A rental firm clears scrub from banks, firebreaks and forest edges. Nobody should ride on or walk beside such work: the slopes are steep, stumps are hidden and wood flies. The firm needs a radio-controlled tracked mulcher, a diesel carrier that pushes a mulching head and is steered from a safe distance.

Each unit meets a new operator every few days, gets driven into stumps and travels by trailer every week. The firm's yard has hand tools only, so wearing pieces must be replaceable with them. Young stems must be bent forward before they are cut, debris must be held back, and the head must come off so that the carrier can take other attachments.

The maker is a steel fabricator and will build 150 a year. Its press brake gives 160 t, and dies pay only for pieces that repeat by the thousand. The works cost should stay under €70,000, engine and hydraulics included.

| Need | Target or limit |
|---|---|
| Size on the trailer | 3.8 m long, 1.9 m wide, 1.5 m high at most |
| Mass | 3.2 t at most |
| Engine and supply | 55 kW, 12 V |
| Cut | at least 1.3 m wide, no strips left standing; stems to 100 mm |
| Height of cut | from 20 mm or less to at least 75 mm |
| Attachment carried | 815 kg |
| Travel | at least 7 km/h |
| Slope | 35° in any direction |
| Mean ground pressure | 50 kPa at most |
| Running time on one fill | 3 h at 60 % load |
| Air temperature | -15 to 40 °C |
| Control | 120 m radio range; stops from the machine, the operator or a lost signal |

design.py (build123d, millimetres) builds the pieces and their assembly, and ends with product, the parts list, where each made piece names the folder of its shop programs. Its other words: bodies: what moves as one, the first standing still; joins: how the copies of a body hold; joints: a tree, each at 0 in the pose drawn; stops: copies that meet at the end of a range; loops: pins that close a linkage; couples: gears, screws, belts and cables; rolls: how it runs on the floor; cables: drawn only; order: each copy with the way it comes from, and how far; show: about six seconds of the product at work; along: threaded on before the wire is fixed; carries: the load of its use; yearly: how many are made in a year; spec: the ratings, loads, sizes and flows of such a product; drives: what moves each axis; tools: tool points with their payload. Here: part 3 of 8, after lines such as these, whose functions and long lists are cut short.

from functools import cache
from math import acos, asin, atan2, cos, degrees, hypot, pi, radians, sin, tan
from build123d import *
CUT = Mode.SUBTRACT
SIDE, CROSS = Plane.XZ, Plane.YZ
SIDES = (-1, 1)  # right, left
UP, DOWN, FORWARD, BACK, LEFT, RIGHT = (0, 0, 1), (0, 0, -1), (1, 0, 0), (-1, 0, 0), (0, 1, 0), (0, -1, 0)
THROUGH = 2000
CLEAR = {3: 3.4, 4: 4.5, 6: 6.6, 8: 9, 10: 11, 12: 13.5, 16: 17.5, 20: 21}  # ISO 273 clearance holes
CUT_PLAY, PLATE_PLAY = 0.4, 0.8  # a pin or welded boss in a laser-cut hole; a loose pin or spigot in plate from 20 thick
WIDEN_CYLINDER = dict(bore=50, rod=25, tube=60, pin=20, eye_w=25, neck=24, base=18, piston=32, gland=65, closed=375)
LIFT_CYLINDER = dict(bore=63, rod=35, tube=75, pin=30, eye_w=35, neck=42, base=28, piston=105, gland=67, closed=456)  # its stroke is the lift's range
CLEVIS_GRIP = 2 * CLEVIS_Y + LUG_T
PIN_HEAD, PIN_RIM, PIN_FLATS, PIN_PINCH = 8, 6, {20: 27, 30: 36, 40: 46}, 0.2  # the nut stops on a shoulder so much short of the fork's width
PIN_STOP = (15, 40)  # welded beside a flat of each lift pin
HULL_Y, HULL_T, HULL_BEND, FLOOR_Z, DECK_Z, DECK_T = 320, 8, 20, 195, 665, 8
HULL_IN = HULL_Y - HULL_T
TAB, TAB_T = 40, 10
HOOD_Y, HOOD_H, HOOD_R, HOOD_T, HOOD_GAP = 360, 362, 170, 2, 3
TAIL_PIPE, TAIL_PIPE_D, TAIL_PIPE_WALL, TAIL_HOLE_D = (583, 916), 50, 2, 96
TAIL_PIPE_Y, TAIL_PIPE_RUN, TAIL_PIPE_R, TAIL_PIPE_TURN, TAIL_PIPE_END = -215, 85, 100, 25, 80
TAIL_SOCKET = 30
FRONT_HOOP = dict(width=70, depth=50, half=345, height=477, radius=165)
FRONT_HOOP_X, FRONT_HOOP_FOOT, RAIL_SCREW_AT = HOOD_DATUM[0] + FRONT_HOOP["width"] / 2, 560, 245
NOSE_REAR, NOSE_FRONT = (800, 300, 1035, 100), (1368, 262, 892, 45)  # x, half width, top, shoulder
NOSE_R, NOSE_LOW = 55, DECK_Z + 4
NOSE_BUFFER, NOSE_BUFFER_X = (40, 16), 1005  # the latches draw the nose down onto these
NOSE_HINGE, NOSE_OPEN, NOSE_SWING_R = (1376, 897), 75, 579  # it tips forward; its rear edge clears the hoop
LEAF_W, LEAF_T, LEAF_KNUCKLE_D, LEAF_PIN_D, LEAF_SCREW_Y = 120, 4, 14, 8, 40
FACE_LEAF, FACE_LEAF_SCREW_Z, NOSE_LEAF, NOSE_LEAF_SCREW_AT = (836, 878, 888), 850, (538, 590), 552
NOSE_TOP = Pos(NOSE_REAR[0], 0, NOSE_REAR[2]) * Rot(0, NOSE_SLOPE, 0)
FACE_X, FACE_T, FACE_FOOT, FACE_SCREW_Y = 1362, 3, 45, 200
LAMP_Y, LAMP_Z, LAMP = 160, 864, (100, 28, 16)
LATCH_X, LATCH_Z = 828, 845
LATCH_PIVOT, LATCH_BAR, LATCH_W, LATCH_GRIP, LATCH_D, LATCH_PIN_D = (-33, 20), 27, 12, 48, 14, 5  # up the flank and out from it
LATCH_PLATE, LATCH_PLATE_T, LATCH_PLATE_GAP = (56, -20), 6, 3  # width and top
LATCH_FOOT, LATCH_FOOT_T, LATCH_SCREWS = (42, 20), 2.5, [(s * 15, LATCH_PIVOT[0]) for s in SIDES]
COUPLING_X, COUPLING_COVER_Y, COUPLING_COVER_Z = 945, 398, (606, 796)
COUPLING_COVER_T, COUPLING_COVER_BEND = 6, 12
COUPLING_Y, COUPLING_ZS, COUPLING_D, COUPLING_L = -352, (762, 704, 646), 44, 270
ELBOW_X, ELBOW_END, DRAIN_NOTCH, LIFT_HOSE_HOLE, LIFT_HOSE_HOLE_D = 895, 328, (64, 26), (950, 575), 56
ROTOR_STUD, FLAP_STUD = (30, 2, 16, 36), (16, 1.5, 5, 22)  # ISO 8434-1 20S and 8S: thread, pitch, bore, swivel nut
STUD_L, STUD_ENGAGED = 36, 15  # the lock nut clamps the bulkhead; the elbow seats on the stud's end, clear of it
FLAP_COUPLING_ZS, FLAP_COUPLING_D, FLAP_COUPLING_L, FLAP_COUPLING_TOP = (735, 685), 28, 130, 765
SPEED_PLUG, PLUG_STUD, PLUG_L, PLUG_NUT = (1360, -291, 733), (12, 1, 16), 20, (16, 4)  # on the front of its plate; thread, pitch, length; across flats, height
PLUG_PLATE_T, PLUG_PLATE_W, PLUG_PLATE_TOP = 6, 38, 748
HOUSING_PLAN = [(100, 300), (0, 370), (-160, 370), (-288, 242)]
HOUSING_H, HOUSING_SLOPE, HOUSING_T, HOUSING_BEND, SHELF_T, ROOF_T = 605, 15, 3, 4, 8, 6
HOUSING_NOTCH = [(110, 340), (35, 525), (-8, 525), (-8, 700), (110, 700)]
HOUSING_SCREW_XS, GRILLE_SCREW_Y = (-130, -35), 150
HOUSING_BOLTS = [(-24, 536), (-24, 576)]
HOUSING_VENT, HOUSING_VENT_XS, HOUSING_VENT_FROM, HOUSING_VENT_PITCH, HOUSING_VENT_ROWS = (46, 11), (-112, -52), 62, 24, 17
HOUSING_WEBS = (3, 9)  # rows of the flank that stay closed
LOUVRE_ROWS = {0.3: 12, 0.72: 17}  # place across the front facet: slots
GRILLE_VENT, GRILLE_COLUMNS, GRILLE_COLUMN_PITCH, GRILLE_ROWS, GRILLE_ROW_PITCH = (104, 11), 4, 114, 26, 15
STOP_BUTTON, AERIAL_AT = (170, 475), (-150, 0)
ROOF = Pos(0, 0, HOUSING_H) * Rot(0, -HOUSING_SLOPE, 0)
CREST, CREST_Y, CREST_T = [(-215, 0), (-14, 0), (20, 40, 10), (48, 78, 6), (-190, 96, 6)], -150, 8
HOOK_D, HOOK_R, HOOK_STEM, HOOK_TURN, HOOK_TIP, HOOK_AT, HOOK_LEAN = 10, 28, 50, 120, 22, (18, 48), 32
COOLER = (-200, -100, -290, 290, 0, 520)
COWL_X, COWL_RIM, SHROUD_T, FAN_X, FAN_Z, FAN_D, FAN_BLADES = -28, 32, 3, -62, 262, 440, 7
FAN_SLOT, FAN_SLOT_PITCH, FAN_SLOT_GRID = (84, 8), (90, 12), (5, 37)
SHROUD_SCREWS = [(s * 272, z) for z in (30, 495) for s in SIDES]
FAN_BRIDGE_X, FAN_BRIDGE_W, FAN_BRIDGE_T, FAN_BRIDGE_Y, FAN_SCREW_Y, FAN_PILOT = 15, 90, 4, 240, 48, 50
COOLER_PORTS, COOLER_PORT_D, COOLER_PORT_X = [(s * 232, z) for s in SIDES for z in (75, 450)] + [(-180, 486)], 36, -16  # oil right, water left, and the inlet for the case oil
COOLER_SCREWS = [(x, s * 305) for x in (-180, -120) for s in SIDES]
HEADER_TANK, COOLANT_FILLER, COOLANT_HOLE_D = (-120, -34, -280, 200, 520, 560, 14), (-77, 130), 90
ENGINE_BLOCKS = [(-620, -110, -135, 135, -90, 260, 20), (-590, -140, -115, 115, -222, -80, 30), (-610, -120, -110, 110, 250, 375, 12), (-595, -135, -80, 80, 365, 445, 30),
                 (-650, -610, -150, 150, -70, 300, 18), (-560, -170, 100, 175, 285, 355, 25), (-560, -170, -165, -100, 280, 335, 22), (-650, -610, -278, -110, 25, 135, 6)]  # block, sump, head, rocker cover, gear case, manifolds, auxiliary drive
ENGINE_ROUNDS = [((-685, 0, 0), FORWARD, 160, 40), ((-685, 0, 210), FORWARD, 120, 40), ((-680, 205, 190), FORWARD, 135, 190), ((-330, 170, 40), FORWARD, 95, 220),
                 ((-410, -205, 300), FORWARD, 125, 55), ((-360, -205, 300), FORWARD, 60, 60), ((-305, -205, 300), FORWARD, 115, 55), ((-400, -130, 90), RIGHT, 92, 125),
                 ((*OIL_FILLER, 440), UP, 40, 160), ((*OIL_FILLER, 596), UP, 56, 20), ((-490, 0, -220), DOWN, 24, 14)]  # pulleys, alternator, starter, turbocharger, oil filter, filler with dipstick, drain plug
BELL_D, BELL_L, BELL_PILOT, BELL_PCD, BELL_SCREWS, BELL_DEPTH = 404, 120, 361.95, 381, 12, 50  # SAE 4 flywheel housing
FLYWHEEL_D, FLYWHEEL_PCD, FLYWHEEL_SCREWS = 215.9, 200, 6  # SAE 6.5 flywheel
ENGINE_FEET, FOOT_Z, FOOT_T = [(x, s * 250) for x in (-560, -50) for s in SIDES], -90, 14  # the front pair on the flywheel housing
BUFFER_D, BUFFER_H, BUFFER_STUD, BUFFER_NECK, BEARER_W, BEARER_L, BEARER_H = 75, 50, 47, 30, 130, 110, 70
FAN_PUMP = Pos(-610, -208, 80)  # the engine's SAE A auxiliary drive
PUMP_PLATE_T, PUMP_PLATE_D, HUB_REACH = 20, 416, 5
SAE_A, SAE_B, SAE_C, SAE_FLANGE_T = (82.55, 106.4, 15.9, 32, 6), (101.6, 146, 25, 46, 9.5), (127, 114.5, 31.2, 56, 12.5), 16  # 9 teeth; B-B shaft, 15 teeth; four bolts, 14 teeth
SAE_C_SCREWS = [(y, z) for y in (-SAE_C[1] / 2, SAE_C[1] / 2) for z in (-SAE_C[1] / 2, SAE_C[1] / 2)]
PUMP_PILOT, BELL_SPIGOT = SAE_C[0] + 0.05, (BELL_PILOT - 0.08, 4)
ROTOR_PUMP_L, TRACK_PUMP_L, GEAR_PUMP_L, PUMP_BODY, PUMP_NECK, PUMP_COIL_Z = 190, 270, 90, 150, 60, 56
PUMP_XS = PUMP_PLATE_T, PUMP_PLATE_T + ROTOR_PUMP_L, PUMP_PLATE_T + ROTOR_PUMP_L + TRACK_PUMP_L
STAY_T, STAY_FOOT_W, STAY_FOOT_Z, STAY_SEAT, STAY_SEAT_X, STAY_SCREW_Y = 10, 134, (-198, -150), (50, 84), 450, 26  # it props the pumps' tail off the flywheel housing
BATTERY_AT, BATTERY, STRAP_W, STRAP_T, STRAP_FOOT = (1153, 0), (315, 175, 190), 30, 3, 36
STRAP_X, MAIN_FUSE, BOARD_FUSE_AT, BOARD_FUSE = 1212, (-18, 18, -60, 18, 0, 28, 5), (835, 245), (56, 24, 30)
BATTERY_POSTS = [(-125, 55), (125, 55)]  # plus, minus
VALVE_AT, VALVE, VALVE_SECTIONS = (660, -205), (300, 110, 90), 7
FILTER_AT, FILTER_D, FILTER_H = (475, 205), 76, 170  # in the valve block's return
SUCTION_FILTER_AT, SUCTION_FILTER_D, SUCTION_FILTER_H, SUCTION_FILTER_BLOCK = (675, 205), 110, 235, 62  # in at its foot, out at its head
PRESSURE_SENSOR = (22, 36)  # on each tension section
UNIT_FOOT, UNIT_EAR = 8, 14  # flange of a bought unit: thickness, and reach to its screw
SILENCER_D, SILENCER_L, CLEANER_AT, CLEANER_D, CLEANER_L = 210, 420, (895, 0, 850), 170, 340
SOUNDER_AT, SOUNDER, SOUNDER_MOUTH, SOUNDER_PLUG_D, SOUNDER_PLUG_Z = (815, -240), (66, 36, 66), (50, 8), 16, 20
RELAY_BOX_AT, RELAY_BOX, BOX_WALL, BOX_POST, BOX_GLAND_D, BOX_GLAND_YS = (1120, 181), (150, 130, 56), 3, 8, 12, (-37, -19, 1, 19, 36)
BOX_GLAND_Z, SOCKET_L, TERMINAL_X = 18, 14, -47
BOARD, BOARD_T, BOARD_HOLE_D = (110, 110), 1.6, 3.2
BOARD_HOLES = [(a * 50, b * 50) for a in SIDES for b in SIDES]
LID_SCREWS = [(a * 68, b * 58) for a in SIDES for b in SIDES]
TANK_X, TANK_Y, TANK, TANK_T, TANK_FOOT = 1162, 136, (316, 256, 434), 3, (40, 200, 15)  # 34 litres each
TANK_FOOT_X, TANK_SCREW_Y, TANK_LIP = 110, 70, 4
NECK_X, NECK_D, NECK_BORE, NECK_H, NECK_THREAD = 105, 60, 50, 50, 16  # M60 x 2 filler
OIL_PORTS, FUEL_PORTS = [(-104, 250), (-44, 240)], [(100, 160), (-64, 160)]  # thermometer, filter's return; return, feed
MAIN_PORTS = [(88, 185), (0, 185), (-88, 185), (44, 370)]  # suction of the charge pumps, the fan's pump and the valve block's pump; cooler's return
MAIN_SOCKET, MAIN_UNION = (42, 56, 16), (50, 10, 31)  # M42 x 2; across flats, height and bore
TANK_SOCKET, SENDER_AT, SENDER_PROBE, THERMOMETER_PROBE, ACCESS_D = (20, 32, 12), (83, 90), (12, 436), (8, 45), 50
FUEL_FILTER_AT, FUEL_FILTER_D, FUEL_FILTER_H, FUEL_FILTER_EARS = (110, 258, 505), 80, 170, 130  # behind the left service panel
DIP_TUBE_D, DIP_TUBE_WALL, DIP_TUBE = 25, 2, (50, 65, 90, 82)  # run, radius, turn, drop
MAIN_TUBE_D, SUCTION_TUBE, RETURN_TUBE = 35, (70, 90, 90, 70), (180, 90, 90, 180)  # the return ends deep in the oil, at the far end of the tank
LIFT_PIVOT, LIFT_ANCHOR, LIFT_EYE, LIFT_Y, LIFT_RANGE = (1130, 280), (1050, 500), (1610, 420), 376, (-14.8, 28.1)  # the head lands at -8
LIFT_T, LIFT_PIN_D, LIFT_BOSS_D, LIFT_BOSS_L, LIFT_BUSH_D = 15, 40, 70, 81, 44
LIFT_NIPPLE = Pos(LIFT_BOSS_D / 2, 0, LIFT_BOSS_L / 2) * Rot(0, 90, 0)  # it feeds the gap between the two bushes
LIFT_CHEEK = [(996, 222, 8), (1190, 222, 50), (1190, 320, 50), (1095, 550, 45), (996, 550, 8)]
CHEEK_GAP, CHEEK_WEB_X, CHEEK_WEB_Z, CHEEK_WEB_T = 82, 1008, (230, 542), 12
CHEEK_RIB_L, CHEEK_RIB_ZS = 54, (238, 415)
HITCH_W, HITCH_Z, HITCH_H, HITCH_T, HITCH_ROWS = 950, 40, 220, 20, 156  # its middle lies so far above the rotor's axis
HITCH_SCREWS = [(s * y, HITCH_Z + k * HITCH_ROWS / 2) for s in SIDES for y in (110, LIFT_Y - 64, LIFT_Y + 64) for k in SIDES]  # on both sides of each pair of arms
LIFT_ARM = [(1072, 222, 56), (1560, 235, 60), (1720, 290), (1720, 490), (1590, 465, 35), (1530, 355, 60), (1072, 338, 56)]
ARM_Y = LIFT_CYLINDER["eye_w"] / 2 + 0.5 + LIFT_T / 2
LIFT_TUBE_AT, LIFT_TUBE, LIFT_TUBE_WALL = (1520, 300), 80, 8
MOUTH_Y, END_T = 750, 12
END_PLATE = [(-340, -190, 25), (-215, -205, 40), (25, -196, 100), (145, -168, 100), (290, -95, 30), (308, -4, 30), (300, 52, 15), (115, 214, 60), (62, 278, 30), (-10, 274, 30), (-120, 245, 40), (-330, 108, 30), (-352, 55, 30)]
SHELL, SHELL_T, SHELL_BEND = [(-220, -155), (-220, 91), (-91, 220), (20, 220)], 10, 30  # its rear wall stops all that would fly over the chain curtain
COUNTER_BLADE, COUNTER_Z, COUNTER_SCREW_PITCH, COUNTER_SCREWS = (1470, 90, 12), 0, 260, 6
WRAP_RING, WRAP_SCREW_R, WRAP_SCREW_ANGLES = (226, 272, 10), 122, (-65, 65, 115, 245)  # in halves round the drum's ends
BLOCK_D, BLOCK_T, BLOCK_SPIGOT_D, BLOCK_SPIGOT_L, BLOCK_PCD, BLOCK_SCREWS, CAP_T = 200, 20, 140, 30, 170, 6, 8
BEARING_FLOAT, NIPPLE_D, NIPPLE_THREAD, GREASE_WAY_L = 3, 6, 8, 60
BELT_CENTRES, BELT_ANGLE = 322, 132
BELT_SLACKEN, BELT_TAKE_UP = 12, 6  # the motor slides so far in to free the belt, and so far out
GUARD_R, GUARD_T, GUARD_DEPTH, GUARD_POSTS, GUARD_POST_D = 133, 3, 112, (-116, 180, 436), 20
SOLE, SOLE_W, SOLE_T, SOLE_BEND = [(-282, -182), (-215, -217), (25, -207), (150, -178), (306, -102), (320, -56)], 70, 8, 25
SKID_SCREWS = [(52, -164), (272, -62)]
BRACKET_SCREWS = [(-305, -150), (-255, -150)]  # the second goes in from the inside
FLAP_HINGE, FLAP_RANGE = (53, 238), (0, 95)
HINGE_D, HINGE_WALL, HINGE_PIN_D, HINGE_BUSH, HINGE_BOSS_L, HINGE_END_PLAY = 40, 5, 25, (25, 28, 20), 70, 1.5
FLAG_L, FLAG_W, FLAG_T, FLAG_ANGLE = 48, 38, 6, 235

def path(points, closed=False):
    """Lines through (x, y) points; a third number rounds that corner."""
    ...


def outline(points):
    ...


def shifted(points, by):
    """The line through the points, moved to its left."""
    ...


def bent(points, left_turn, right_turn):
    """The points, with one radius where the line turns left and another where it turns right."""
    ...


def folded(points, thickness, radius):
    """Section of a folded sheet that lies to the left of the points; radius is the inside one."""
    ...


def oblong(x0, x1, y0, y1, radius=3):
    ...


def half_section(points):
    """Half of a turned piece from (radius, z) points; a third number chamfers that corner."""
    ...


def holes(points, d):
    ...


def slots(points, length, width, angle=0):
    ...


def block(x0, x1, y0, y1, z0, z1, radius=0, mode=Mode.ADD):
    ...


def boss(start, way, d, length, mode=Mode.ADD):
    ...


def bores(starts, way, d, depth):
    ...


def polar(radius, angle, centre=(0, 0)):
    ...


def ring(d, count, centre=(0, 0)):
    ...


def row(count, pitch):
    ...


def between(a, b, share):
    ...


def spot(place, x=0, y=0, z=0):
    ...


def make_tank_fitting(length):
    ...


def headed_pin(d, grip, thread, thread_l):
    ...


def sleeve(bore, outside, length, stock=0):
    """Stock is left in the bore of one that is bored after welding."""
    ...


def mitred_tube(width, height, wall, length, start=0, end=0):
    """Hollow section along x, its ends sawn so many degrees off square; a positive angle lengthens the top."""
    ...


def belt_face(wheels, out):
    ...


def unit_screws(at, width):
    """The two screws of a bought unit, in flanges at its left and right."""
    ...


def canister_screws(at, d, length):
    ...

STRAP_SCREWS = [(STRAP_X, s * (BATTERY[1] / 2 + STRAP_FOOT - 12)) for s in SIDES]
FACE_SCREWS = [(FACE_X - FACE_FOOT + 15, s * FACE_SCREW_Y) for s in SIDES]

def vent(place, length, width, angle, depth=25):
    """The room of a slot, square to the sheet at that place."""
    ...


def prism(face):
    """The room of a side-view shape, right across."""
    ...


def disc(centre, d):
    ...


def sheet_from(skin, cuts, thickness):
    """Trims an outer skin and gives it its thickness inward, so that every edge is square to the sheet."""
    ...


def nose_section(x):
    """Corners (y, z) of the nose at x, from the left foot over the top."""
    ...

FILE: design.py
def make_nose_face():
    rim = bent(shifted(nose_section(FACE_X), HOOD_T + 2), NOSE_R - HOOD_T, 0)[1:-1]
    with BuildPart() as face:
        extrude(SIDE * folded([(FACE_X - FACE_FOOT, DECK_Z), (FACE_X, DECK_Z), (FACE_X, NOSE_REAR[2])], FACE_T, FACE_T), HOOD_Y, both=True)
        with BuildSketch(CROSS):
            add(outline([(rim[0][0], 0), *rim, (rim[-1][0], 0)]))
            holes([(s * LAMP_Y, LAMP_Z) for s in SIDES], CLEAR[10])
            holes([(s * LEAF_SCREW_Y, FACE_LEAF_SCREW_Z) for s in SIDES], CLEAR[8])
        extrude(amount=THROUGH, mode=Mode.INTERSECT)
        bores([(*p, DECK_Z) for p in FACE_SCREWS], UP, CLEAR[8], FACE_T)
    return face.part


def make_lamp():
    with BuildPart() as lamp:
        with BuildSketch():
            SlotOverall(*LAMP[:2], rotation=90)
        extrude(amount=LAMP[2])
        fillet(lamp.edges().group_by(Axis.Z)[-1], 5)
        boss((0, 0, 0), DOWN, 10, 18)
    return lamp.part


def make_face_leaf():
    """Fixed leaf of the nose's torque hinge; the front of its web is the stop."""
    (x, z), (low, web, top) = NOSE_HINGE, FACE_LEAF
    with BuildPart() as leaf:
        block(FACE_X, FACE_X + LEAF_T, -LEAF_W / 2, LEAF_W / 2, low, web)
        block(FACE_X, x, -LEAF_W / 2, LEAF_W / 2, web, top)
        for s in SIDES:
            boss((x, s * LEAF_W / 2, z), (0, -s, 0), LEAF_KNUCKLE_D, LEAF_W / 4 - 0.1)
            block(x - LEAF_T, x, *sorted((s * LEAF_W / 2, s * (LEAF_W / 4 + 0.1))), top, z)
        boss((x, -LEAF_W / 2, z), LEFT, LEAF_PIN_D, LEAF_W)
        bores([(FACE_X, s * LEAF_SCREW_Y, FACE_LEAF_SCREW_Z) for s in SIDES], FORWARD, CLEAR[8], LEAF_T)
    return leaf.part


def make_nose_leaf():
    (x, z), (back, front) = NOSE_HINGE, NOSE_LEAF
    with BuildPart() as leaf:
        with BuildSketch(Plane(NOSE_TOP)):
            add([oblong(back, front - 12, -LEAF_W / 2, LEAF_W / 2), oblong(back, front, -LEAF_W / 4, LEAF_W / 4, 1)])
            holes([(NOSE_LEAF_SCREW_AT, s * LEAF_SCREW_Y) for s in SIDES], CLEAR[8])
        extrude(amount=LEAF_T)
        with BuildSketch(SIDE):
            with Locations(Pos(x, z) * Rot(0, 0, NOSE_OPEN - 90)):
                Circle(LEAF_KNUCKLE_D / 2)
                Rectangle(LEAF_KNUCKLE_D + 2, LEAF_T, align=Align.MIN)  # stop lug
        extrude(amount=LEAF_W / 4, both=True)
        boss((x, -LEAF_W / 2, z), LEFT, LEAF_PIN_D + 0.04, LEAF_W, CUT)
    return leaf.part


def make_nose_buffer():
    with BuildPart() as pad:
        with BuildSketch():
            RectangleRounded(*NOSE_BUFFER, 3)
        extrude(amount=NOSE_LOW - DECK_Z)
    return pad.part


def make_latch_plate():
    with BuildPart() as plate:
        with BuildSketch():
            add(oblong(-LATCH_PLATE[0] / 2, LATCH_PLATE[0] / 2, DECK_Z - LATCH_Z, LATCH_PLATE[1]))
            holes(LATCH_SCREWS, 4)
        extrude(amount=LATCH_PLATE_T)
    return plate.part


def make_latch_anchor():
    (y, z), seat, half = LATCH_PIVOT, LATCH_PLATE_GAP + LATCH_PLATE_T, LATCH_W / 2 + 0.1
    low, high = y - LATCH_FOOT[1] / 2, y + LATCH_FOOT[1] / 2
    with BuildPart() as anchor:
        block(-LATCH_FOOT[0] / 2, LATCH_FOOT[0] / 2, low, high, seat, seat + LATCH_FOOT_T, 4)
        block(-half - 3, half + 3, low, high, seat, z + LATCH_D / 2)
        block(-half, half, low, high, seat + LATCH_FOOT_T, z + LATCH_D, mode=CUT)
        boss((-half, y, z), FORWARD, LATCH_PIN_D, 2 * half)
        bores([(*p, seat) for p in LATCH_SCREWS], UP, CLEAR[4], LATCH_FOOT_T)
    return anchor.part


def make_latch():
    """Rubber T: it is stretched over the keeper's prongs."""
    y, z = LATCH_PIVOT
    with BuildPart() as latch:
        boss((-LATCH_W / 2, y, z), FORWARD, LATCH_D, LATCH_W)
        block(-LATCH_W / 2, LATCH_W / 2, y, LATCH_BAR, z - 5, z + 5)
        boss((-LATCH_GRIP / 2, LATCH_BAR, z), FORWARD, LATCH_D, LATCH_GRIP)
        boss((-LATCH_W / 2, y, z), FORWARD, LATCH_PIN_D + 0.1, LATCH_W, CUT)
    return latch.part


def make_latch_keeper():
    seat, z = LATCH_BAR - LATCH_D / 2, LATCH_PIVOT[1]
    with BuildPart() as keeper:
        block(-15, 15, seat - 22, seat + 2, 0, 2.5, 3)
        block(-15, 15, seat - 5, seat + 2, 0, z + 9, 2)
        block(-LATCH_W / 2 - 1, LATCH_W / 2 + 1, 0, LATCH_BAR, z - 5, 2 * z, mode=CUT)
        boss((-LATCH_GRIP / 2, LATCH_BAR + 0.4, z), FORWARD, LATCH_D, LATCH_GRIP, CUT)
    return keeper.part


def coupling_bracket(side, top, heights, stud):
    """A channel: its back is welded to the front hoop, and its front, the couplings' bulkhead, to the hull's side."""
    back = FRONT_HOOP_X + FRONT_HOOP["width"] / 2
    plan = [(x, side * y) for x, y in ((COUPLING_X, HULL_Y), (COUPLING_X, COUPLING_COVER_Y), (back, COUPLING_COVER_Y), (back, HULL_Y))][::side]
    with BuildPart() as bracket:
        extrude(Plane.XY.offset(COUPLING_COVER_Z[0]) * folded(plan, COUPLING_COVER_T, COUPLING_COVER_BEND), top - COUPLING_COVER_Z[0])
        bores([(COUPLING_X, -side * COUPLING_Y, z) for z in heights], BACK, stud[0] + 1, COUPLING_COVER_T)
    return bracket.part


def make_coupling_cover():
    return coupling_bracket(-1, COUPLING_COVER_Z[1], COUPLING_ZS, ROTOR_STUD)


def make_coupling_plate():
    return coupling_bracket(1, FLAP_COUPLING_TOP, FLAP_COUPLING_ZS, FLAP_STUD)


def make_plug_plate():
    """It stands on the deck, beside the nose, and holds the speed cable's plug."""
    right, left = (SPEED_PLUG[1] + s * PLUG_PLATE_W / 2 for s in SIDES)
    with BuildPart() as plate:
        with BuildSketch(CROSS):
            add(outline([(right, DECK_Z), (left, DECK_Z), (left, PLUG_PLATE_TOP, 5), (right, PLUG_PLATE_TOP, 5)]))
            holes([SPEED_PLUG[1:]], PLUG_STUD[0] + 1)
        extrude(amount=-PLUG_PLATE_T)
    return plate.part


def make_speed_plug():
    """A mated cable plug: its socket is screwed into the plate, and the head's half comes off forward."""
    with BuildPart() as plug:
        boss((0, 0, 0), DOWN, PLUG_STUD[0], PLUG_STUD[2])
        boss((0, 0, 0), UP, 17, 3)
        boss((0, 0, 0), UP, 14.5, PLUG_L)
    return plug.part


def make_coupling(d, length, stud):
    """A mated screw coupling: bulkhead stud, hexagons, sleeve and the hose's ferrule."""
    with BuildPart() as coupling:
        boss((0, 0, 0), DOWN, stud[0], STUD_L)
        boss((0, 0, 0), UP, 0.62 * d, length)
        for start, end in ((0, 0.07), (0.46, 0.54), (0.62, 0.7)):
            with BuildSketch(Plane.XY.offset(start * length)):
                RegularPolygon(d / 2, 6)
            extrude(amount=(end - start) * length)
        boss((0, 0, 0.12 * length), UP, d, 0.3 * length)
        boss((0, 0, 0.76 * length), UP, 0.82 * d, 0.24 * length)
        Hole(stud[2] / 2)
    return coupling.part


def make_elbow(stud):
    """It screws onto a coupling's stud behind the bulkhead; its port faces +y."""
    (thread, _, bore, nut), reach, port = stud, COUPLING_X - STUD_L + STUD_ENGAGED - ELBOW_X, -COUPLING_Y - ELBOW_END
    with BuildPart() as elbow:
        with BuildSketch():
            RegularPolygon(nut / 2, 6, major_radius=False)
        extrude(amount=nut / 2)
        boss((0, 0, 0), UP, nut - 1, reach + nut / 2 + 2)
        boss((0, 0, reach), LEFT, nut - 4, port)
        boss((0, 0, 0), UP, thread, STUD_ENGAGED, CUT)
        boss((0, 0, 0), UP, bore + 1, reach + bore / 2 + 1, CUT)
        boss((0, 0, reach), LEFT, bore, port, CUT)
    return elbow.part


# ======================================================================== cooler and its housing

HOUSING_RIM = HOUSING_PLAN + [(x, -y) for x, y in HOUSING_PLAN[::-1]]
GRILLE_X, GRILLE_Y = HOUSING_PLAN[-1]
HOUSING_Y = HOUSING_PLAN[1][1]


def make_shelf():
    with BuildPart() as shelf:
        with BuildSketch():
            add(outline([(*p, 8) for p in shifted(HOUSING_RIM, -4)]))
            holes(COOLER_SCREWS, 8)
        extrude(amount=-SHELF_T)
    return shelf.part


@cache
def make_left_housing():
    heights = [HOUSING_VENT_FROM + k * HOUSING_VENT_PITCH for k in range(HOUSING_VENT_ROWS)]
    facet = Vector(*HOUSING_PLAN[0]) - Vector(*HOUSING_PLAN[1])
    cuts = [prism(outline(HOUSING_NOTCH)), *[prism(disc(p, CLEAR[8])) for p in [(x, TAB / 2) for x in HOUSING_SCREW_XS] + HOUSING_BOLTS]]
    cuts += [vent(Plane((x, HOUSING_Y, z), FORWARD, RIGHT), *HOUSING_VENT, -25, 5) for x in HOUSING_VENT_XS for k, z in enumerate(heights) if k not in HOUSING_WEBS]
    cuts += [vent(Plane((*between(*HOUSING_PLAN[:2], share), z), facet, facet.cross(Vector(UP))), *HOUSING_VENT, -25, 5) for share, count in LOUVRE_ROWS.items() for z in heights[:count]]
    with BuildPart() as form:
        extrude(outline(bent(HOUSING_PLAN, HOUSING_BEND + HOUSING_T, 0)), THROUGH)
        split(bisect_by=Plane(ROOF), keep=Keep.BOTTOM)
    with BuildPart() as wall:
        add(sheet_from([f for f in form.faces() if f.normal_at().Y > 0.1], cuts, HOUSING_T))
    return wall.part


def make_right_housing():
    left = make_left_housing()
    with BuildPart() as wall:
        add(left)
        mirror(about=SIDE, mode=Mode.REPLACE)
    return wall.part


def make_grille():
    with BuildPart() as grille:
        with BuildSketch(CROSS.offset(GRILLE_X)):
            add(oblong(-GRILLE_Y - 2, GRILLE_Y + 2, 0, HOUSING_H + (GRILLE_X - HOUSING_T) * tan(radians(HOUSING_SLOPE))))
            slots([(y, HOUSING_VENT_FROM + k * GRILLE_ROW_PITCH) for y in row(GRILLE_COLUMNS, GRILLE_COLUMN_PITCH) for k in range(GRILLE_ROWS)], *GRILLE_VENT)
            holes([(s * GRILLE_SCREW_Y, TAB / 2) for s in SIDES], CLEAR[8])
            holes([STOP_BUTTON], 22.3)  # IEC 60947-5-1 panel hole
        extrude(amount=-HOUSING_T)
    return grille.part


def make_roof():
    stretch = 1 / cos(radians(HOUSING_SLOPE))
    half = [(HOUSING_NOTCH[2][0], HOUSING_Y + 8, 5), (HOUSING_PLAN[2][0] * stretch - 3, HOUSING_Y + 8, 10), (GRILLE_X * stretch - 10, GRILLE_Y + 3, 10)]
    with BuildPart() as roof:
        with BuildSketch():
            add(outline(half + [(x, -y, r) for x, y, r in half[::-1]]))
            holes([AERIAL_AT], CLEAR[16])
            holes([(COOLANT_FILLER[0] * stretch, COOLANT_FILLER[1])], COOLANT_HOLE_D)
        extrude(amount=ROOF_T)
    return roof.part


def make_crest():
    with BuildPart() as crest:
        extrude(SIDE * outline(CREST), CREST_T / 2, both=True)
    return crest.part

def crook(run, radius, turn, end):
    """A line along x, a bend to the left and a last straight."""
    reach = radius * tan(radians(turn / 2))
    return path([(0, 0), (run + reach, 0, radius), polar(reach + end, turn, (run + reach, 0))])


def make_crest_hook():
    with BuildPart() as hook:
        with BuildSketch(CROSS):
            Circle(HOOK_D / 2)
        sweep(path=crook(HOOK_STEM, HOOK_R, HOOK_TURN, HOOK_TIP))
    return hook.part


def make_aerial():
    with BuildPart() as aerial:
        revolve(half_section([(0, -26), (8, -26), (8, 0), (24, 0), (22, 14), (14, 22), (12, 75, 5), (0, 75)]), Axis.Z)
    return aerial.part


def make_stop_button():
    with BuildPart() as button:
        revolve(half_section([(0, -20), (11, -20), (11, 0), (15, 0), (15, 16), (20, 18), (20, 32, 5), (0, 32)]), Axis.Z)
    return button.part


def make_switch_body():
    """Contact block of a 22 mm panel switch; it screws onto the stem behind the panel."""
    with BuildPart() as body:
        block(-20, 20, -16, 16, -46, 0, 4)
        boss((0, 0, 0), DOWN, 22, 20, CUT)
    return body.part


def make_isolator_key():
    with BuildPart() as key:
        revolve(half_section([(0, -24), (11, -24), (11, 0), (22, 0), (22, 10, 3), (0, 10)]), Axis.Z)
        block(-26, 26, -5, 5, 10, 30, 3)
    return key.part


BRIDGE_SCREWS = [(y, FAN_Z) for y, _ in SHROUD_SCREWS[:2]]


def make_cooler():
    back, front, right, left, low, top = COOLER
    with BuildPart() as cooler:
        block(back, COWL_X, right, left, low, top, 6)
        block(front, FAN_X, right + COWL_RIM, left - COWL_RIM, low + COWL_RIM, top - COWL_RIM, mode=CUT)
        boss((COWL_X, 0, FAN_Z), BACK, FAN_D + 12, COWL_X - front, CUT)
        with BuildSketch(CROSS.offset(back)):  # air ways of the water and oil cores
            with Locations((0, top / 2)), GridLocations(left - COWL_RIM + 4, 24, 2, 19):
                Rectangle(left - COWL_RIM - 12, 10)
        extrude(amount=front - back, mode=CUT)
        for port in COOLER_PORTS:
            boss((front - 10, *port), FORWARD, COOLER_PORT_D, COOLER_PORT_X - front + 10)
        bores([(COWL_X, *p) for p in SHROUD_SCREWS + BRIDGE_SCREWS], BACK, 8, 20)
        block(*HEADER_TANK)
        boss((*COOLANT_FILLER, HEADER_TANK[5]), UP, 36, 22)
        boss((*COOLANT_FILLER, HEADER_TANK[5] + 22), UP, 56, 18)  # pressure cap
        block(back, front, right - 2 * UNIT_EAR, left + 2 * UNIT_EAR, low, low + UNIT_FOOT, 8)
        bores([(*p, low) for p in COOLER_SCREWS], UP, CLEAR[8], UNIT_FOOT)
    return cooler.part


def make_fan_guard():
    across_slots, up_slots = map(row, FAN_SLOT_GRID, FAN_SLOT_PITCH)
    with BuildPart() as shroud:
        with BuildSketch(CROSS.offset(COWL_X)):
            add(oblong(*COOLER[2:4], COOLER[4] + 5, COOLER[5], 8))
            slots([(y, FAN_Z + z) for y in across_slots for z in up_slots if FAN_PILOT < hypot(y, z) < FAN_D / 2], *FAN_SLOT)
            holes([(0, FAN_Z)], FAN_PILOT + 4)
            holes(COOLER_PORTS, COOLER_PORT_D + 4)
            holes(SHROUD_SCREWS + BRIDGE_SCREWS, CLEAR[8])
        extrude(amount=SHROUD_T)
    return shroud.part


def make_fan_bridge():
    foot, crown = COWL_X + SHROUD_T, FAN_BRIDGE_X - FAN_BRIDGE_T
    half = [(foot, COOLER[3]), (foot, FAN_BRIDGE_Y), (crown, FAN_BRIDGE_Y)]
    with BuildPart() as bridge:
        extrude(Plane.XY.offset(FAN_Z) * folded(half + [(x, -y) for x, y in half[::-1]], FAN_BRIDGE_T, FAN_BRIDGE_T), FAN_BRIDGE_W / 2, both=True)
        bores([(foot, *p) for p in BRIDGE_SCREWS] + [(crown, s * FAN_SCREW_Y, FAN_Z) for s in SIDES], FORWARD, CLEAR[8], FAN_BRIDGE_T)
        boss((crown, 0, FAN_Z), FORWARD, FAN_PILOT + CUT_PLAY, FAN_BRIDGE_T, CUT)
    return bridge.part


def make_fan_motor():
    with BuildPart() as motor:
        block(-36, 36, -FAN_SCREW_Y - UNIT_EAR, FAN_SCREW_Y + UNIT_EAR, 0, SAE_FLANGE_T, 20)
        block(-42, 42, -36, 36, SAE_FLANGE_T, 85, 16)
        boss((0, 0, 0), DOWN, FAN_PILOT, 6)
        boss((0, 0, -6), UP, 18.1, 60, CUT)
        bores([(0, s * FAN_SCREW_Y, 0) for s in SIDES], UP, 8, SAE_FLANGE_T)
    return motor.part


def make_fan():
    hub_z = FAN_X - FAN_BRIDGE_X
    with BuildPart() as fan:
        boss((0, 0, hub_z), UP, 18, 53.9 - hub_z)
        boss((0, 0, hub_z - 25), UP, 130, 50)
        for k in range(FAN_BLADES):
            extrude(Pos(0, 0, hub_z) * Rot(0, 0, k * 360 / FAN_BLADES) * Rot(30, 0, 0) * outline([(55, -22), (FAN_D / 2 - 4, -48, 14), (FAN_D / 2 - 4, 48, 14), (55, 22)]), 2, both=True)
    return fan.part


# ======================================================================== engine, pumps, tanks and electrics

def sae_pad(place, pad):
    """Pilot, splined socket and screw holes for a pump."""
    boss(spot(place), BACK, pad[0] + 0.1, pad[4] + 1, CUT)
    boss(spot(place), BACK, pad[2], pad[3] + 2, CUT)
    bores([spot(place, y=y) for y in row(2, pad[1])], BACK, 12 if pad == SAE_B else 10, 22)


def make_engine():
    with BuildPart() as engine:
        for size in ENGINE_BLOCKS:
            block(*size)
        for size in ENGINE_ROUNDS:
            boss(*size)
        boss((0, 0, 0), BACK, BELL_D, BELL_L)
        for x, y in ENGINE_FEET[1::2]:
            block(x - 40, x + 40, -y - 35, y + 35, FOOT_Z, FOOT_Z + FOOT_T, 20)
        bores([(*p, FOOT_Z) for p in ENGINE_FEET], UP, CLEAR[12], FOOT_T)
        boss((0, 0, 0), BACK, BELL_PILOT, BELL_DEPTH, CUT)
        bores([(0, *p) for p in ring(BELL_PCD, BELL_SCREWS)], BACK, 10, 22)
        bores([(-BELL_DEPTH, *p) for p in ring(FLYWHEEL_PCD, FLYWHEEL_SCREWS)], BACK, 8, 20)
        sae_pad(FAN_PUMP, SAE_A)
    return engine.part


def make_engine_mount():
    """Its steel core runs through the bearer to a second cushion, so the engine stays captive."""
    with BuildPart() as mount:
        boss((0, 0, 0), UP, BUFFER_D, BUFFER_H)
        boss((0, 0, 0), DOWN, BUFFER_NECK, HULL_T)
        boss((0, 0, 0), DOWN, 12, BUFFER_STUD)
        boss((0, 0, BUFFER_H), DOWN, 12, 18, CUT)
    return mount.part


def make_flywheel_coupling():
    with BuildPart() as coupling:
        boss((0, 0, 0), FORWARD, FLYWHEEL_D, 10)
        boss((0, 0, 0), FORWARD, 90, BELL_DEPTH + HUB_REACH)
        boss((0, 0, 0), FORWARD, SAE_C[2], BELL_DEPTH + HUB_REACH, CUT)
        bores([(0, *p) for p in ring(FLYWHEEL_PCD, FLYWHEEL_SCREWS)], FORWARD, CLEAR[8], 10)
    return coupling.part


def make_pump_plate():
    """Its spigot enters the SAE 4 flywheel housing, and its bore centres an SAE C pump."""
    with BuildPart() as plate:
        with BuildSketch(CROSS):
            Circle(PUMP_PLATE_D / 2)
            holes(ring(BELL_PCD, BELL_SCREWS), CLEAR[10])
            holes([(0, 0)], PUMP_PILOT)
            holes(SAE_C_SCREWS, 12)
        extrude(amount=PUMP_PLATE_T)
        boss((0, 0, 0), BACK, *BELL_SPIGOT)
        boss((0, 0, 0), BACK, BELL_SPIGOT[0] - 20, BELL_SPIGOT[1], CUT)
    return plate.part


def sae_flange(standard, hole):
    """The two-bolt flange of SAE J744, across x."""
    pilot, spacing = standard[:2]
    with BuildSketch(CROSS, mode=Mode.PRIVATE) as flange:
        for y in row(2, spacing):
            add(belt_face([((0, 0), pilot / 2 + 9), ((y, 0), 15)], 0))
        holes([(y, 0) for y in row(2, spacing)], hole)
    return flange.sketch


def square_flange():
    """The four-bolt flange of SAE J744 size C, across x."""
    with BuildSketch(CROSS, mode=Mode.PRIVATE) as flange:
        RectangleRounded(SAE_C[1] + 30, SAE_C[1] + 30, 15)
        holes(SAE_C_SCREWS, CLEAR[12])
    return flange.sketch


def make_piston_pump(length, sections, mount, pad):
    """Swash-plate pumps with a charge pump, a control with two coils on each, and a through drive."""
    half, each = PUMP_BODY / 2, (length - PUMP_NECK) / sections
    with BuildPart() as pump:
        extrude(square_flange() if mount == SAE_C else sae_flange(mount, CLEAR[12]), SAE_FLANGE_T)
        boss((0, 0, 0), FORWARD, SAE_B[0], length)
        boss((0, 0, 0), BACK, mount[0], mount[4])
        boss((0, 0, 0), BACK, *mount[2:4])
        for k in range(sections):
            x = PUMP_NECK + (k + 0.5) * each
            block(x - each / 2 + 2, x + each / 2 - 2, -half, half, -half, half - 20, 16)
            block(x - 30, x + 30, -35, 35, half - 20, PUMP_COIL_Z + 17, 6)
            boss((x, -half, PUMP_COIL_Z), LEFT, 32, PUMP_BODY)
        block(length - 24, length, -half - 14, half + 14, -half + 12, half - 12, 5)
        sae_pad(Pos(length, 0, 0), pad)
    return pump.part


STAY_BOLTS = [p for p in ring(BELL_PCD, BELL_SCREWS) if p[1] < STAY_FOOT_Z[1]]
STAY_TAPS = [(STAY_SEAT_X - PUMP_XS[1], s * STAY_SCREW_Y) for s in SIDES]


def make_track_pumps():
    pumps = make_piston_pump(TRACK_PUMP_L, 2, SAE_B, SAE_A)
    with BuildPart() as part:
        add(pumps)
        bores([(*p, -PUMP_BODY / 2) for p in STAY_TAPS], UP, 12, 22)
    return part.part


def make_pump_stay():
    heel, seat, (near, far) = PUMP_PLATE_T + STAY_T, -PUMP_BODY / 2 - STAY_T, (STAY_SEAT_X + x for x in row(2, STAY_SEAT[0]))
    with BuildPart() as stay:
        extrude(SIDE * outline([(heel, STAY_FOOT_Z[1]), (heel, STAY_FOOT_Z[0]), (far, seat - 2 * STAY_T, STAY_T), (far, seat), (near, seat)]), STAY_T / 2, both=True)
    return stay.part


def make_stay_foot():
    with BuildPart() as foot:
        with BuildSketch(CROSS.offset(PUMP_PLATE_T)):
            add(oblong(-STAY_FOOT_W / 2, STAY_FOOT_W / 2, *STAY_FOOT_Z, 12))
            holes(STAY_BOLTS, CLEAR[10])
        extrude(amount=STAY_T)
    return foot.part


def make_stay_seat():
    with BuildPart() as seat:
        with BuildSketch(Plane((STAY_SEAT_X, 0, -PUMP_BODY / 2))):
            RectangleRounded(*STAY_SEAT, 8)
            holes([(0, s * STAY_SCREW_Y) for s in SIDES], CLEAR[12])
        extrude(amount=-STAY_T)
    return seat.part


def make_gear_pump():
    with BuildPart() as pump:
        extrude(sae_flange(SAE_A, CLEAR[10]), SAE_FLANGE_T)
        boss((0, 0, 0), BACK, SAE_A[0], SAE_A[4])
        boss((0, 0, 0), BACK, *SAE_A[2:4])
        extrude(CROSS * oblong(-38, 38, -60, 45, 22), GEAR_PUMP_L)
    return pump.part


def unit_foot(length, width, screw):
    """The flange under a bought unit, with a screw hole at its left and right."""
    with BuildSketch(mode=Mode.PRIVATE) as foot:
        RectangleRounded(length, width + 4 * UNIT_EAR - 6, 8)
        holes(unit_screws((0, 0), width), CLEAR[screw])
    return foot.sketch


def make_valve_block():
    length, width, height = VALVE
    with BuildPart() as valve:
        extrude(Rot(0, 0, 90) * unit_foot(width, length, 8), UNIT_FOOT)
        block(-length / 2, length / 2, -width / 2, width / 2, 0, height, 4)
        for x in row(VALVE_SECTIONS, length / VALVE_SECTIONS):
            boss((x, -width / 4, height), UP, 36, 55)
        for x in row(VALVE_SECTIONS, length / VALVE_SECTIONS)[:2]:
            boss((x, width / 3, height), UP, *PRESSURE_SENSOR)
    return valve.part


def make_oil_filter():
    with BuildPart() as part:
        extrude(unit_foot(FILTER_D, FILTER_D, 8), UNIT_FOOT)
        block(-FILTER_D / 2, FILTER_D / 2, -FILTER_D / 2, FILTER_D / 2, 0, 45, 10)
        revolve(half_section([(0, 0), (FILTER_D / 2 - 1, 0), (FILTER_D / 2 - 1, FILTER_H, 8), (0, FILTER_H)]), Axis.Z)
    return part.part


def make_suction_filter():
    """Its element comes out under the lid on top."""
    r, lid = SUCTION_FILTER_D / 2, SUCTION_FILTER_H - 2 * UNIT_FOOT
    with BuildPart() as part:
        extrude(Rot(0, 0, 90) * unit_foot(SUCTION_FILTER_D, SUCTION_FILTER_D, 8), UNIT_FOOT)
        for z in (0, lid - SUCTION_FILTER_BLOCK):
            block(-r, r, -r, r, z, z + SUCTION_FILTER_BLOCK, 25)
        revolve(half_section([(0, 0), (r - 1, 0), (r - 1, SUCTION_FILTER_H, 6), (0, SUCTION_FILTER_H)]), Axis.Z)
    return part.part


def canister(d, length, height):
    """A drum that lies across on two feet, its axis so high."""
    with BuildPart(mode=Mode.PRIVATE) as drum:
        boss((0, -length / 2, height), LEFT, d, length)
        fillet(drum.edges().filter_by(GeomType.CIRCLE), 15)
        for s in SIDES:
            block(-d / 3, d / 3, s * length / 4 - 3, s * length / 4 + 3, 0, height)
            boss((0, s * length / 4 - 12, height), LEFT, d + 6, 24)
            block(-d / 3, d / 3, *sorted((s * length / 4, s * (length / 4 + 3 * UNIT_EAR))), 0, UNIT_FOOT)
        bores([(*p, 0) for p in canister_screws((0, 0), d, length)], UP, CLEAR[8], UNIT_FOOT)
    return drum.part


def make_silencer():
    height = TAIL_PIPE[1] - DECK_Z
    with BuildPart() as silencer:
        add(canister(SILENCER_D, SILENCER_L, height))
        boss((0, 0, height), RIGHT, TAIL_PIPE_D + 20, TAIL_SOCKET - TAIL_PIPE_Y)
        boss((0, TAIL_PIPE_Y, height), RIGHT, TAIL_PIPE_D + 0.2, TAIL_SOCKET, CUT)
        boss((0, TAIL_PIPE_Y, height), LEFT, TAIL_PIPE_D - 2 * TAIL_PIPE_WALL, SILENCER_L / 2, CUT)
        boss((0, TAIL_PIPE_Y - TAIL_SOCKET / 2, height), FORWARD, 8, TAIL_PIPE_D, CUT)
    return silencer.part


def make_air_cleaner():
    return canister(CLEANER_D, CLEANER_L, CLEANER_AT[2] - DECK_Z)


def bent_pipe(d, wall, *line):
    with BuildPart() as pipe:
        with BuildSketch(CROSS):
            Circle(d / 2)
            Circle(d / 2 - wall, mode=CUT)
        sweep(path=crook(*line))
    return pipe.part


def make_tail_pipe():
    return bent_pipe(TAIL_PIPE_D, TAIL_PIPE_WALL, TAIL_PIPE_RUN, TAIL_PIPE_R, TAIL_PIPE_TURN, TAIL_PIPE_END)


def make_dip_tube():
    return bent_pipe(DIP_TUBE_D, DIP_TUBE_WALL, *DIP_TUBE)


def make_suction_tube():
    return bent_pipe(MAIN_TUBE_D, DIP_TUBE_WALL, *SUCTION_TUBE)


def make_return_tube():
    return bent_pipe(MAIN_TUBE_D, DIP_TUBE_WALL, *RETURN_TUBE)


def make_battery():
    length, width, height = BATTERY  # EN 50342 size L4
    with BuildPart() as battery:
        block(-length / 2, length / 2, -width / 2, width / 2, 0, height)
        fillet(battery.edges(), 6)
        for x, y in BATTERY_POSTS:
            boss((x, y, height), UP, 18, 18)
    return battery.part


def make_battery_cradle():
    half = BATTERY[0] / 2 + STRAP_T + 0.3
    with BuildPart() as cradle:
        extrude(SIDE * folded([(-half, STRAP_FOOT), (-half, 0), (half, 0), (half, STRAP_FOOT)], STRAP_T, STRAP_T), BATTERY[1] / 2 - 10, both=True)
    return cradle.part


STRAP_HALF = [(BATTERY[1] / 2 + 0.5, STRAP_T + BATTERY[2]), (BATTERY[1] / 2 + 0.5, 0), (BATTERY[1] / 2 + STRAP_FOOT, 0)]
STRAP = [(-y, z) for y, z in STRAP_HALF[::-1]] + STRAP_HALF


def make_battery_strap():
    with BuildPart() as strap:
        extrude(CROSS * folded(STRAP, STRAP_T, STRAP_T), STRAP_W / 2, both=True)
        bores([(0, y, 0) for _, y in STRAP_SCREWS], UP, CLEAR[8], STRAP_T)
    return strap.part


def make_main_fuse():
    with BuildPart() as fuse:
        block(*MAIN_FUSE)
        boss((0, 0, 0), UP, 18, 20, CUT)
    return fuse.part


def make_board_fuse():
    length, width, height = BOARD_FUSE
    with BuildPart() as fuse:
        extrude(unit_foot(length / 2, width, 6), UNIT_FOOT)
        block(-length / 2, length / 2, -width / 2, width / 2, 0, height, 4)
    return fuse.part


def make_sealed_unit(size):
    """A potted controller or receiver: ribbed case and a keyed socket at its back."""
    length, width, height = size
    with BuildPart() as unit:
        extrude(unit_foot(length / 2, width, 6), UNIT_FOOT)
        block(-length / 2, length / 2, -width / 2, width / 2, 0, height, 8)
        for y in row(7, width / 9):
            block(-length / 2, length / 2, y - 3, y + 3, height - 5, height, mode=CUT)
        block(-length / 2 - SOCKET_L, 0, -width / 3, width / 3, 8, height - 8, 2)
    return unit.part


def make_warning_horn():
    """A potted sounder: its mouth faces right, its keyed socket forward."""
    length, width, height = SOUNDER
    with BuildPart() as horn:
        extrude(unit_foot(length / 2, width, 6), UNIT_FOOT)
        block(-length / 2, length / 2, -width / 2, width / 2, 0, height, 6)
        boss((length / 2, 0, SOUNDER_PLUG_Z), FORWARD, SOUNDER_PLUG_D, SOCKET_L)
        boss((0, -width / 2, (height + UNIT_FOOT) / 2), LEFT, *SOUNDER_MOUTH, CUT)
    return horn.part


def make_relay_box():
    length, width, height = RELAY_BOX
    with BuildPart() as box:
        extrude(unit_foot(length / 2, width, 6), UNIT_FOOT)
        block(-length / 2, length / 2, -width / 2, width / 2, 0, height, 7)
        block(BOX_WALL - length / 2, length / 2 - BOX_WALL, BOX_WALL - width / 2, width / 2 - BOX_WALL, BOX_WALL, height, 4, CUT)
        for p in LID_SCREWS:
            boss((*p, 0), UP, 11, height)
        for p in BOARD_HOLES:
            boss((*p, BOX_WALL), UP, 7, BOX_POST)
        bores([(*p, height) for p in LID_SCREWS], DOWN, 4, 12)
        bores([(*p, BOX_WALL) for p in BOARD_HOLES], UP, 3, BOX_POST)
        bores([(-length / 2, y, BOX_GLAND_Z) for y in BOX_GLAND_YS], FORWARD, BOX_GLAND_D, BOX_WALL)
    return box.part


def make_relay_box_lid():
    with BuildPart() as lid:
        with BuildSketch():
            RectangleRounded(*RELAY_BOX[:2], 7)
            holes(LID_SCREWS, CLEAR[4])
        extrude(amount=BOX_WALL)
    return lid.part


def make_relay_board():
    with BuildPart() as board:
        with BuildSketch():
            Rectangle(*BOARD)
            holes(BOARD_HOLES, BOARD_HOLE_D)
        extrude(amount=BOARD_T)
    return board.part


def make_tank_wall():
    """One end and one side of a tank; two of them close it."""
    x, y = TANK[0] / 2, TANK[1] / 2
    with BuildPart() as wall:
        extrude(folded([(-x, y - TANK_T), (-x, -y), (x, -y)], TANK_T, TANK_T), TANK[2])
    return wall.part


def ported_wall(ports, main_ports=()):
    with BuildPart() as wall:
        add(make_tank_wall())
        bores([(-TANK[0] / 2, *port) for port in ports], FORWARD, TANK_SOCKET[0], TANK_T)
        bores([(-TANK[0] / 2, *port) for port in main_ports], FORWARD, MAIN_UNION[2], TANK_T)
    return wall.part


def make_tank_back():
    return ported_wall(OIL_PORTS, MAIN_PORTS)


def make_fuel_tank_back():
    return ported_wall(FUEL_PORTS)


def make_sender(probe):
    with BuildPart() as sender:
        add(make_tank_fitting(20))
        boss((0, 0, 0), DOWN, *probe)
    return sender.part


def make_main_union():
    flats, height, bore = MAIN_UNION
    with BuildPart() as union:
        with BuildSketch():
            RegularPolygon(flats / 2, 6, major_radius=False)
        extrude(amount=height)
        boss((0, 0, 0), DOWN, MAIN_SOCKET[0], MAIN_SOCKET[2] - 1)
        Hole(bore / 2)
    return union.part


def make_fuel_filter():
    """Head with lift pump and tap, filter can, and water bowl with its drain; it hangs by two ears."""
    r, wall = FUEL_FILTER_D / 2, HULL_IN - TAB / 2 - FUEL_FILTER_AT[1]
    with BuildPart() as part:
        with BuildSketch():
            add(oblong(-FUEL_FILTER_EARS / 2 - UNIT_EAR, FUEL_FILTER_EARS / 2 + UNIT_EAR, 0, wall + UNIT_EAR, 8))
            holes([(x, wall) for x in row(2, FUEL_FILTER_EARS)], CLEAR[8])
        extrude(amount=UNIT_FOOT)
        revolve(half_section([(0, -FUEL_FILTER_H), (8, -FUEL_FILTER_H), (8, 15 - FUEL_FILTER_H), (r, 15 - FUEL_FILTER_H, 14), (r, 30, 5), (0, 30)]), Axis.Z)
    return part.part


def make_earth_lug():
    with BuildPart() as lug:
        block(-10, 10, -24, 10, 0, 4, 4)
        boss((0, -22, 7), RIGHT, 14, 20)
        Hole(8.4 / 2)
    return lug.part


def make_tank_floor():
    with BuildPart() as floor:
        with BuildSketch():
            RectangleRounded(TANK[0] + 2 * TANK_LIP, TANK[1] + 2 * TANK_LIP, TANK_LIP)
            holes([(0, 0)], TANK_SOCKET[0])
        extrude(amount=-TANK_T)
    return floor.part


def make_tank_top():
    with BuildPart() as top:
        with BuildSketch():
            RectangleRounded(TANK[0] + 2 * TANK_LIP, TANK[1] + 2 * TANK_LIP, TANK_LIP)
            holes([(NECK_X, 0)], NECK_BORE)
            holes([SENDER_AT], TANK_SOCKET[0])
        extrude(amount=TANK_T)
    return top.part


def make_tank_foot():
    with BuildPart() as foot:
        with BuildSketch():
            RectangleRounded(*TANK_FOOT[:2], 5)
            holes([(0, s * TANK_SCREW_Y) for s in SIDES], 10)
        extrude(amount=TANK_FOOT[2])
    return foot.part


def make_filler_neck():
    r, start = NECK_D / 2, NECK_H - NECK_THREAD
    with BuildPart() as neck:
        revolve(half_section([(NECK_BORE / 2, 0), (r, 0), (r, start - 5), (r - 1.6, start - 5), (r - 1.6, start), (r, start), (r, NECK_H, 1.6), (NECK_BORE / 2, NECK_H, 0.5)]), Axis.Z)
    return neck.part


def make_filler_cap():
    with BuildPart() as cap:
        revolve(half_section([(0, 0), (NECK_D / 2, 0), (NECK_D / 2, 2 - NECK_THREAD), (NECK_D / 2 + 7, 2 - NECK_THREAD), (NECK_D / 2 + 7, 12, 4), (0, 12)]), Axis.Z)
    return cap.part


# ======================================================================== lift

def make_lift_cheek():
    with BuildPart() as cheek:
        with BuildSketch(SIDE):
            add(outline(LIFT_CHEEK))
            holes([LIFT_PIVOT], LIFT_PIN_D)
            holes([LIFT_ANCHOR], LIFT_CYLINDER["pin"])
        extrude(amount=LIFT_T / 2, both=True)
    return cheek.part


def make_pin_stop():
    with BuildPart() as stop:
        extrude(oblong(-PIN_STOP[1] / 2, PIN_STOP[1] / 2, 0, PIN_STOP[0]), PIN_HEAD)
    return stop.part


def make_cheek_web():
    with BuildPart() as web:
        extrude(CROSS * oblong(-CHEEK_GAP / 2, CHEEK_GAP / 2, *CHEEK_WEB_Z), CHEEK_WEB_T / 2, both=True)
    return web.part


def make_cheek_rib():
    with BuildPart() as rib:
        extrude(oblong(0, CHEEK_RIB_L, -CHEEK_GAP / 2, CHEEK_GAP / 2), CHEEK_WEB_T / 2, both=True)
    return rib.part


def make_lift_arm():
    with BuildPart() as arm:
        with BuildSketch(SIDE):
            add(outline(LIFT_ARM))
            holes([LIFT_PIVOT], LIFT_BOSS_D + CUT_PLAY)
            holes([LIFT_EYE], LIFT_CYLINDER["pin"])
        extrude(amount=LIFT_T / 2, both=True)
    return arm.part


def make_lift_boss(stock=0):
    with BuildPart() as part:
        add(sleeve(LIFT_BUSH_D, LIFT_BOSS_D, LIFT_BOSS_L, stock))
        boss(spot(LIFT_NIPPLE), BACK, NIPPLE_D, LIFT_BOSS_D / 2, CUT)
    return part.part


LIFT_TUBE_L = 2 * (LIFT_Y - ARM_Y) - LIFT_T
LIFT_GRIP = HULL_T + 2 * LIFT_T + CHEEK_GAP
EYE_GRIP = 2 * ARM_Y + LIFT_T


def make_lift_tube():
    return mitred_tube(LIFT_TUBE, LIFT_TUBE, LIFT_TUBE_WALL, LIFT_TUBE_L)


def hitch(hole):
    with BuildPart() as plate:
        with BuildSketch(CROSS):
            with Locations((0, HITCH_Z)):
                RectangleRounded(HITCH_W, HITCH_H, 12)
            holes(HITCH_SCREWS, hole)
        extrude(amount=-HITCH_T)
    return plate.part


def make_hitch_plate():
    return hitch(CLEAR[16])


def make_hitch_pad():
    return hitch(16)


def make_pivot_pin():
    return headed_pin(LIFT_PIN_D, LIFT_GRIP, 20, 35)


def make_anchor_pin():
    return headed_pin(LIFT_CYLINDER["pin"], LIFT_GRIP, 20, 35)


def make_eye_pin():
    return headed_pin(LIFT_CYLINDER["pin"], EYE_GRIP, 20, 35)


def make_clevis_pin():
    return headed_pin(WIDEN_CYLINDER["pin"], CLEVIS_GRIP, 12, 24)


def make_anchor_spacer():
    return sleeve(LIFT_CYLINDER["pin"] + 0.5, 44, (CHEEK_GAP - LIFT_CYLINDER["eye_w"]) / 2 - 0.5)


# ======================================================================== head

MOTOR = polar(BELT_CENTRES, BELT_ANGLE)
MOTOR_SCREWS = [polar(v, BELT_ANGLE + 90, MOTOR) for v in row(2, SAE_B[1])]
FLAG_SCREW = polar(FLAG_L, FLAG_ANGLE, FLAP_HINGE)
COUNTER_YS = row(COUNTER_SCREWS, COUNTER_SCREW_PITCH)
WRAP_SCREWS = [polar(WRAP_SCREW_R, angle) for angle in WRAP_SCREW_ANGLES]
SHELL_OUTSIDE, SOLE_TOP = shifted(SHELL, SHELL_T), shifted(SOLE, SOLE_T)


def end_plate_holes():
    holes([(0, 0)], BLOCK_SPIGOT_D + CUT_PLAY)
    holes(ring(BLOCK_PCD, BLOCK_SCREWS) + SKID_SCREWS + BRACKET_SCREWS[1:], 12)
    holes(BRACKET_SCREWS[:1], CLEAR[12])
    holes(WRAP_SCREWS, CLEAR[8])
    holes([FLAP_HINGE], HINGE_PIN_D + CUT_PLAY)


def make_idle_end_plate():
    with BuildPart() as plate:
        with BuildSketch(SIDE):
            add(outline(END_PLATE))
            end_plate_holes()
        extrude(amount=END_T / 2, both=True)
    return plate.part


def make_drive_end_plate():
    with BuildPart() as plate:
        with BuildSketch(SIDE):
            add(outline(END_PLATE))
            add(belt_face([((0, 0), GUARD_R), (MOTOR, GUARD_R)], 0))
            end_plate_holes()
            holes([FLAG_SCREW], 10)
            for centres, d in (([MOTOR], SAE_B[0] + CUT_PLAY), (MOTOR_SCREWS, CLEAR[12])):  # SAE B; the motor slides to tighten the belt
                slots([polar((BELT_TAKE_UP - BELT_SLACKEN) / 2, BELT_ANGLE, p) for p in centres], d + BELT_SLACKEN + BELT_TAKE_UP, d, BELT_ANGLE)
        extrude(amount=END_T / 2, both=True)
    return plate.part
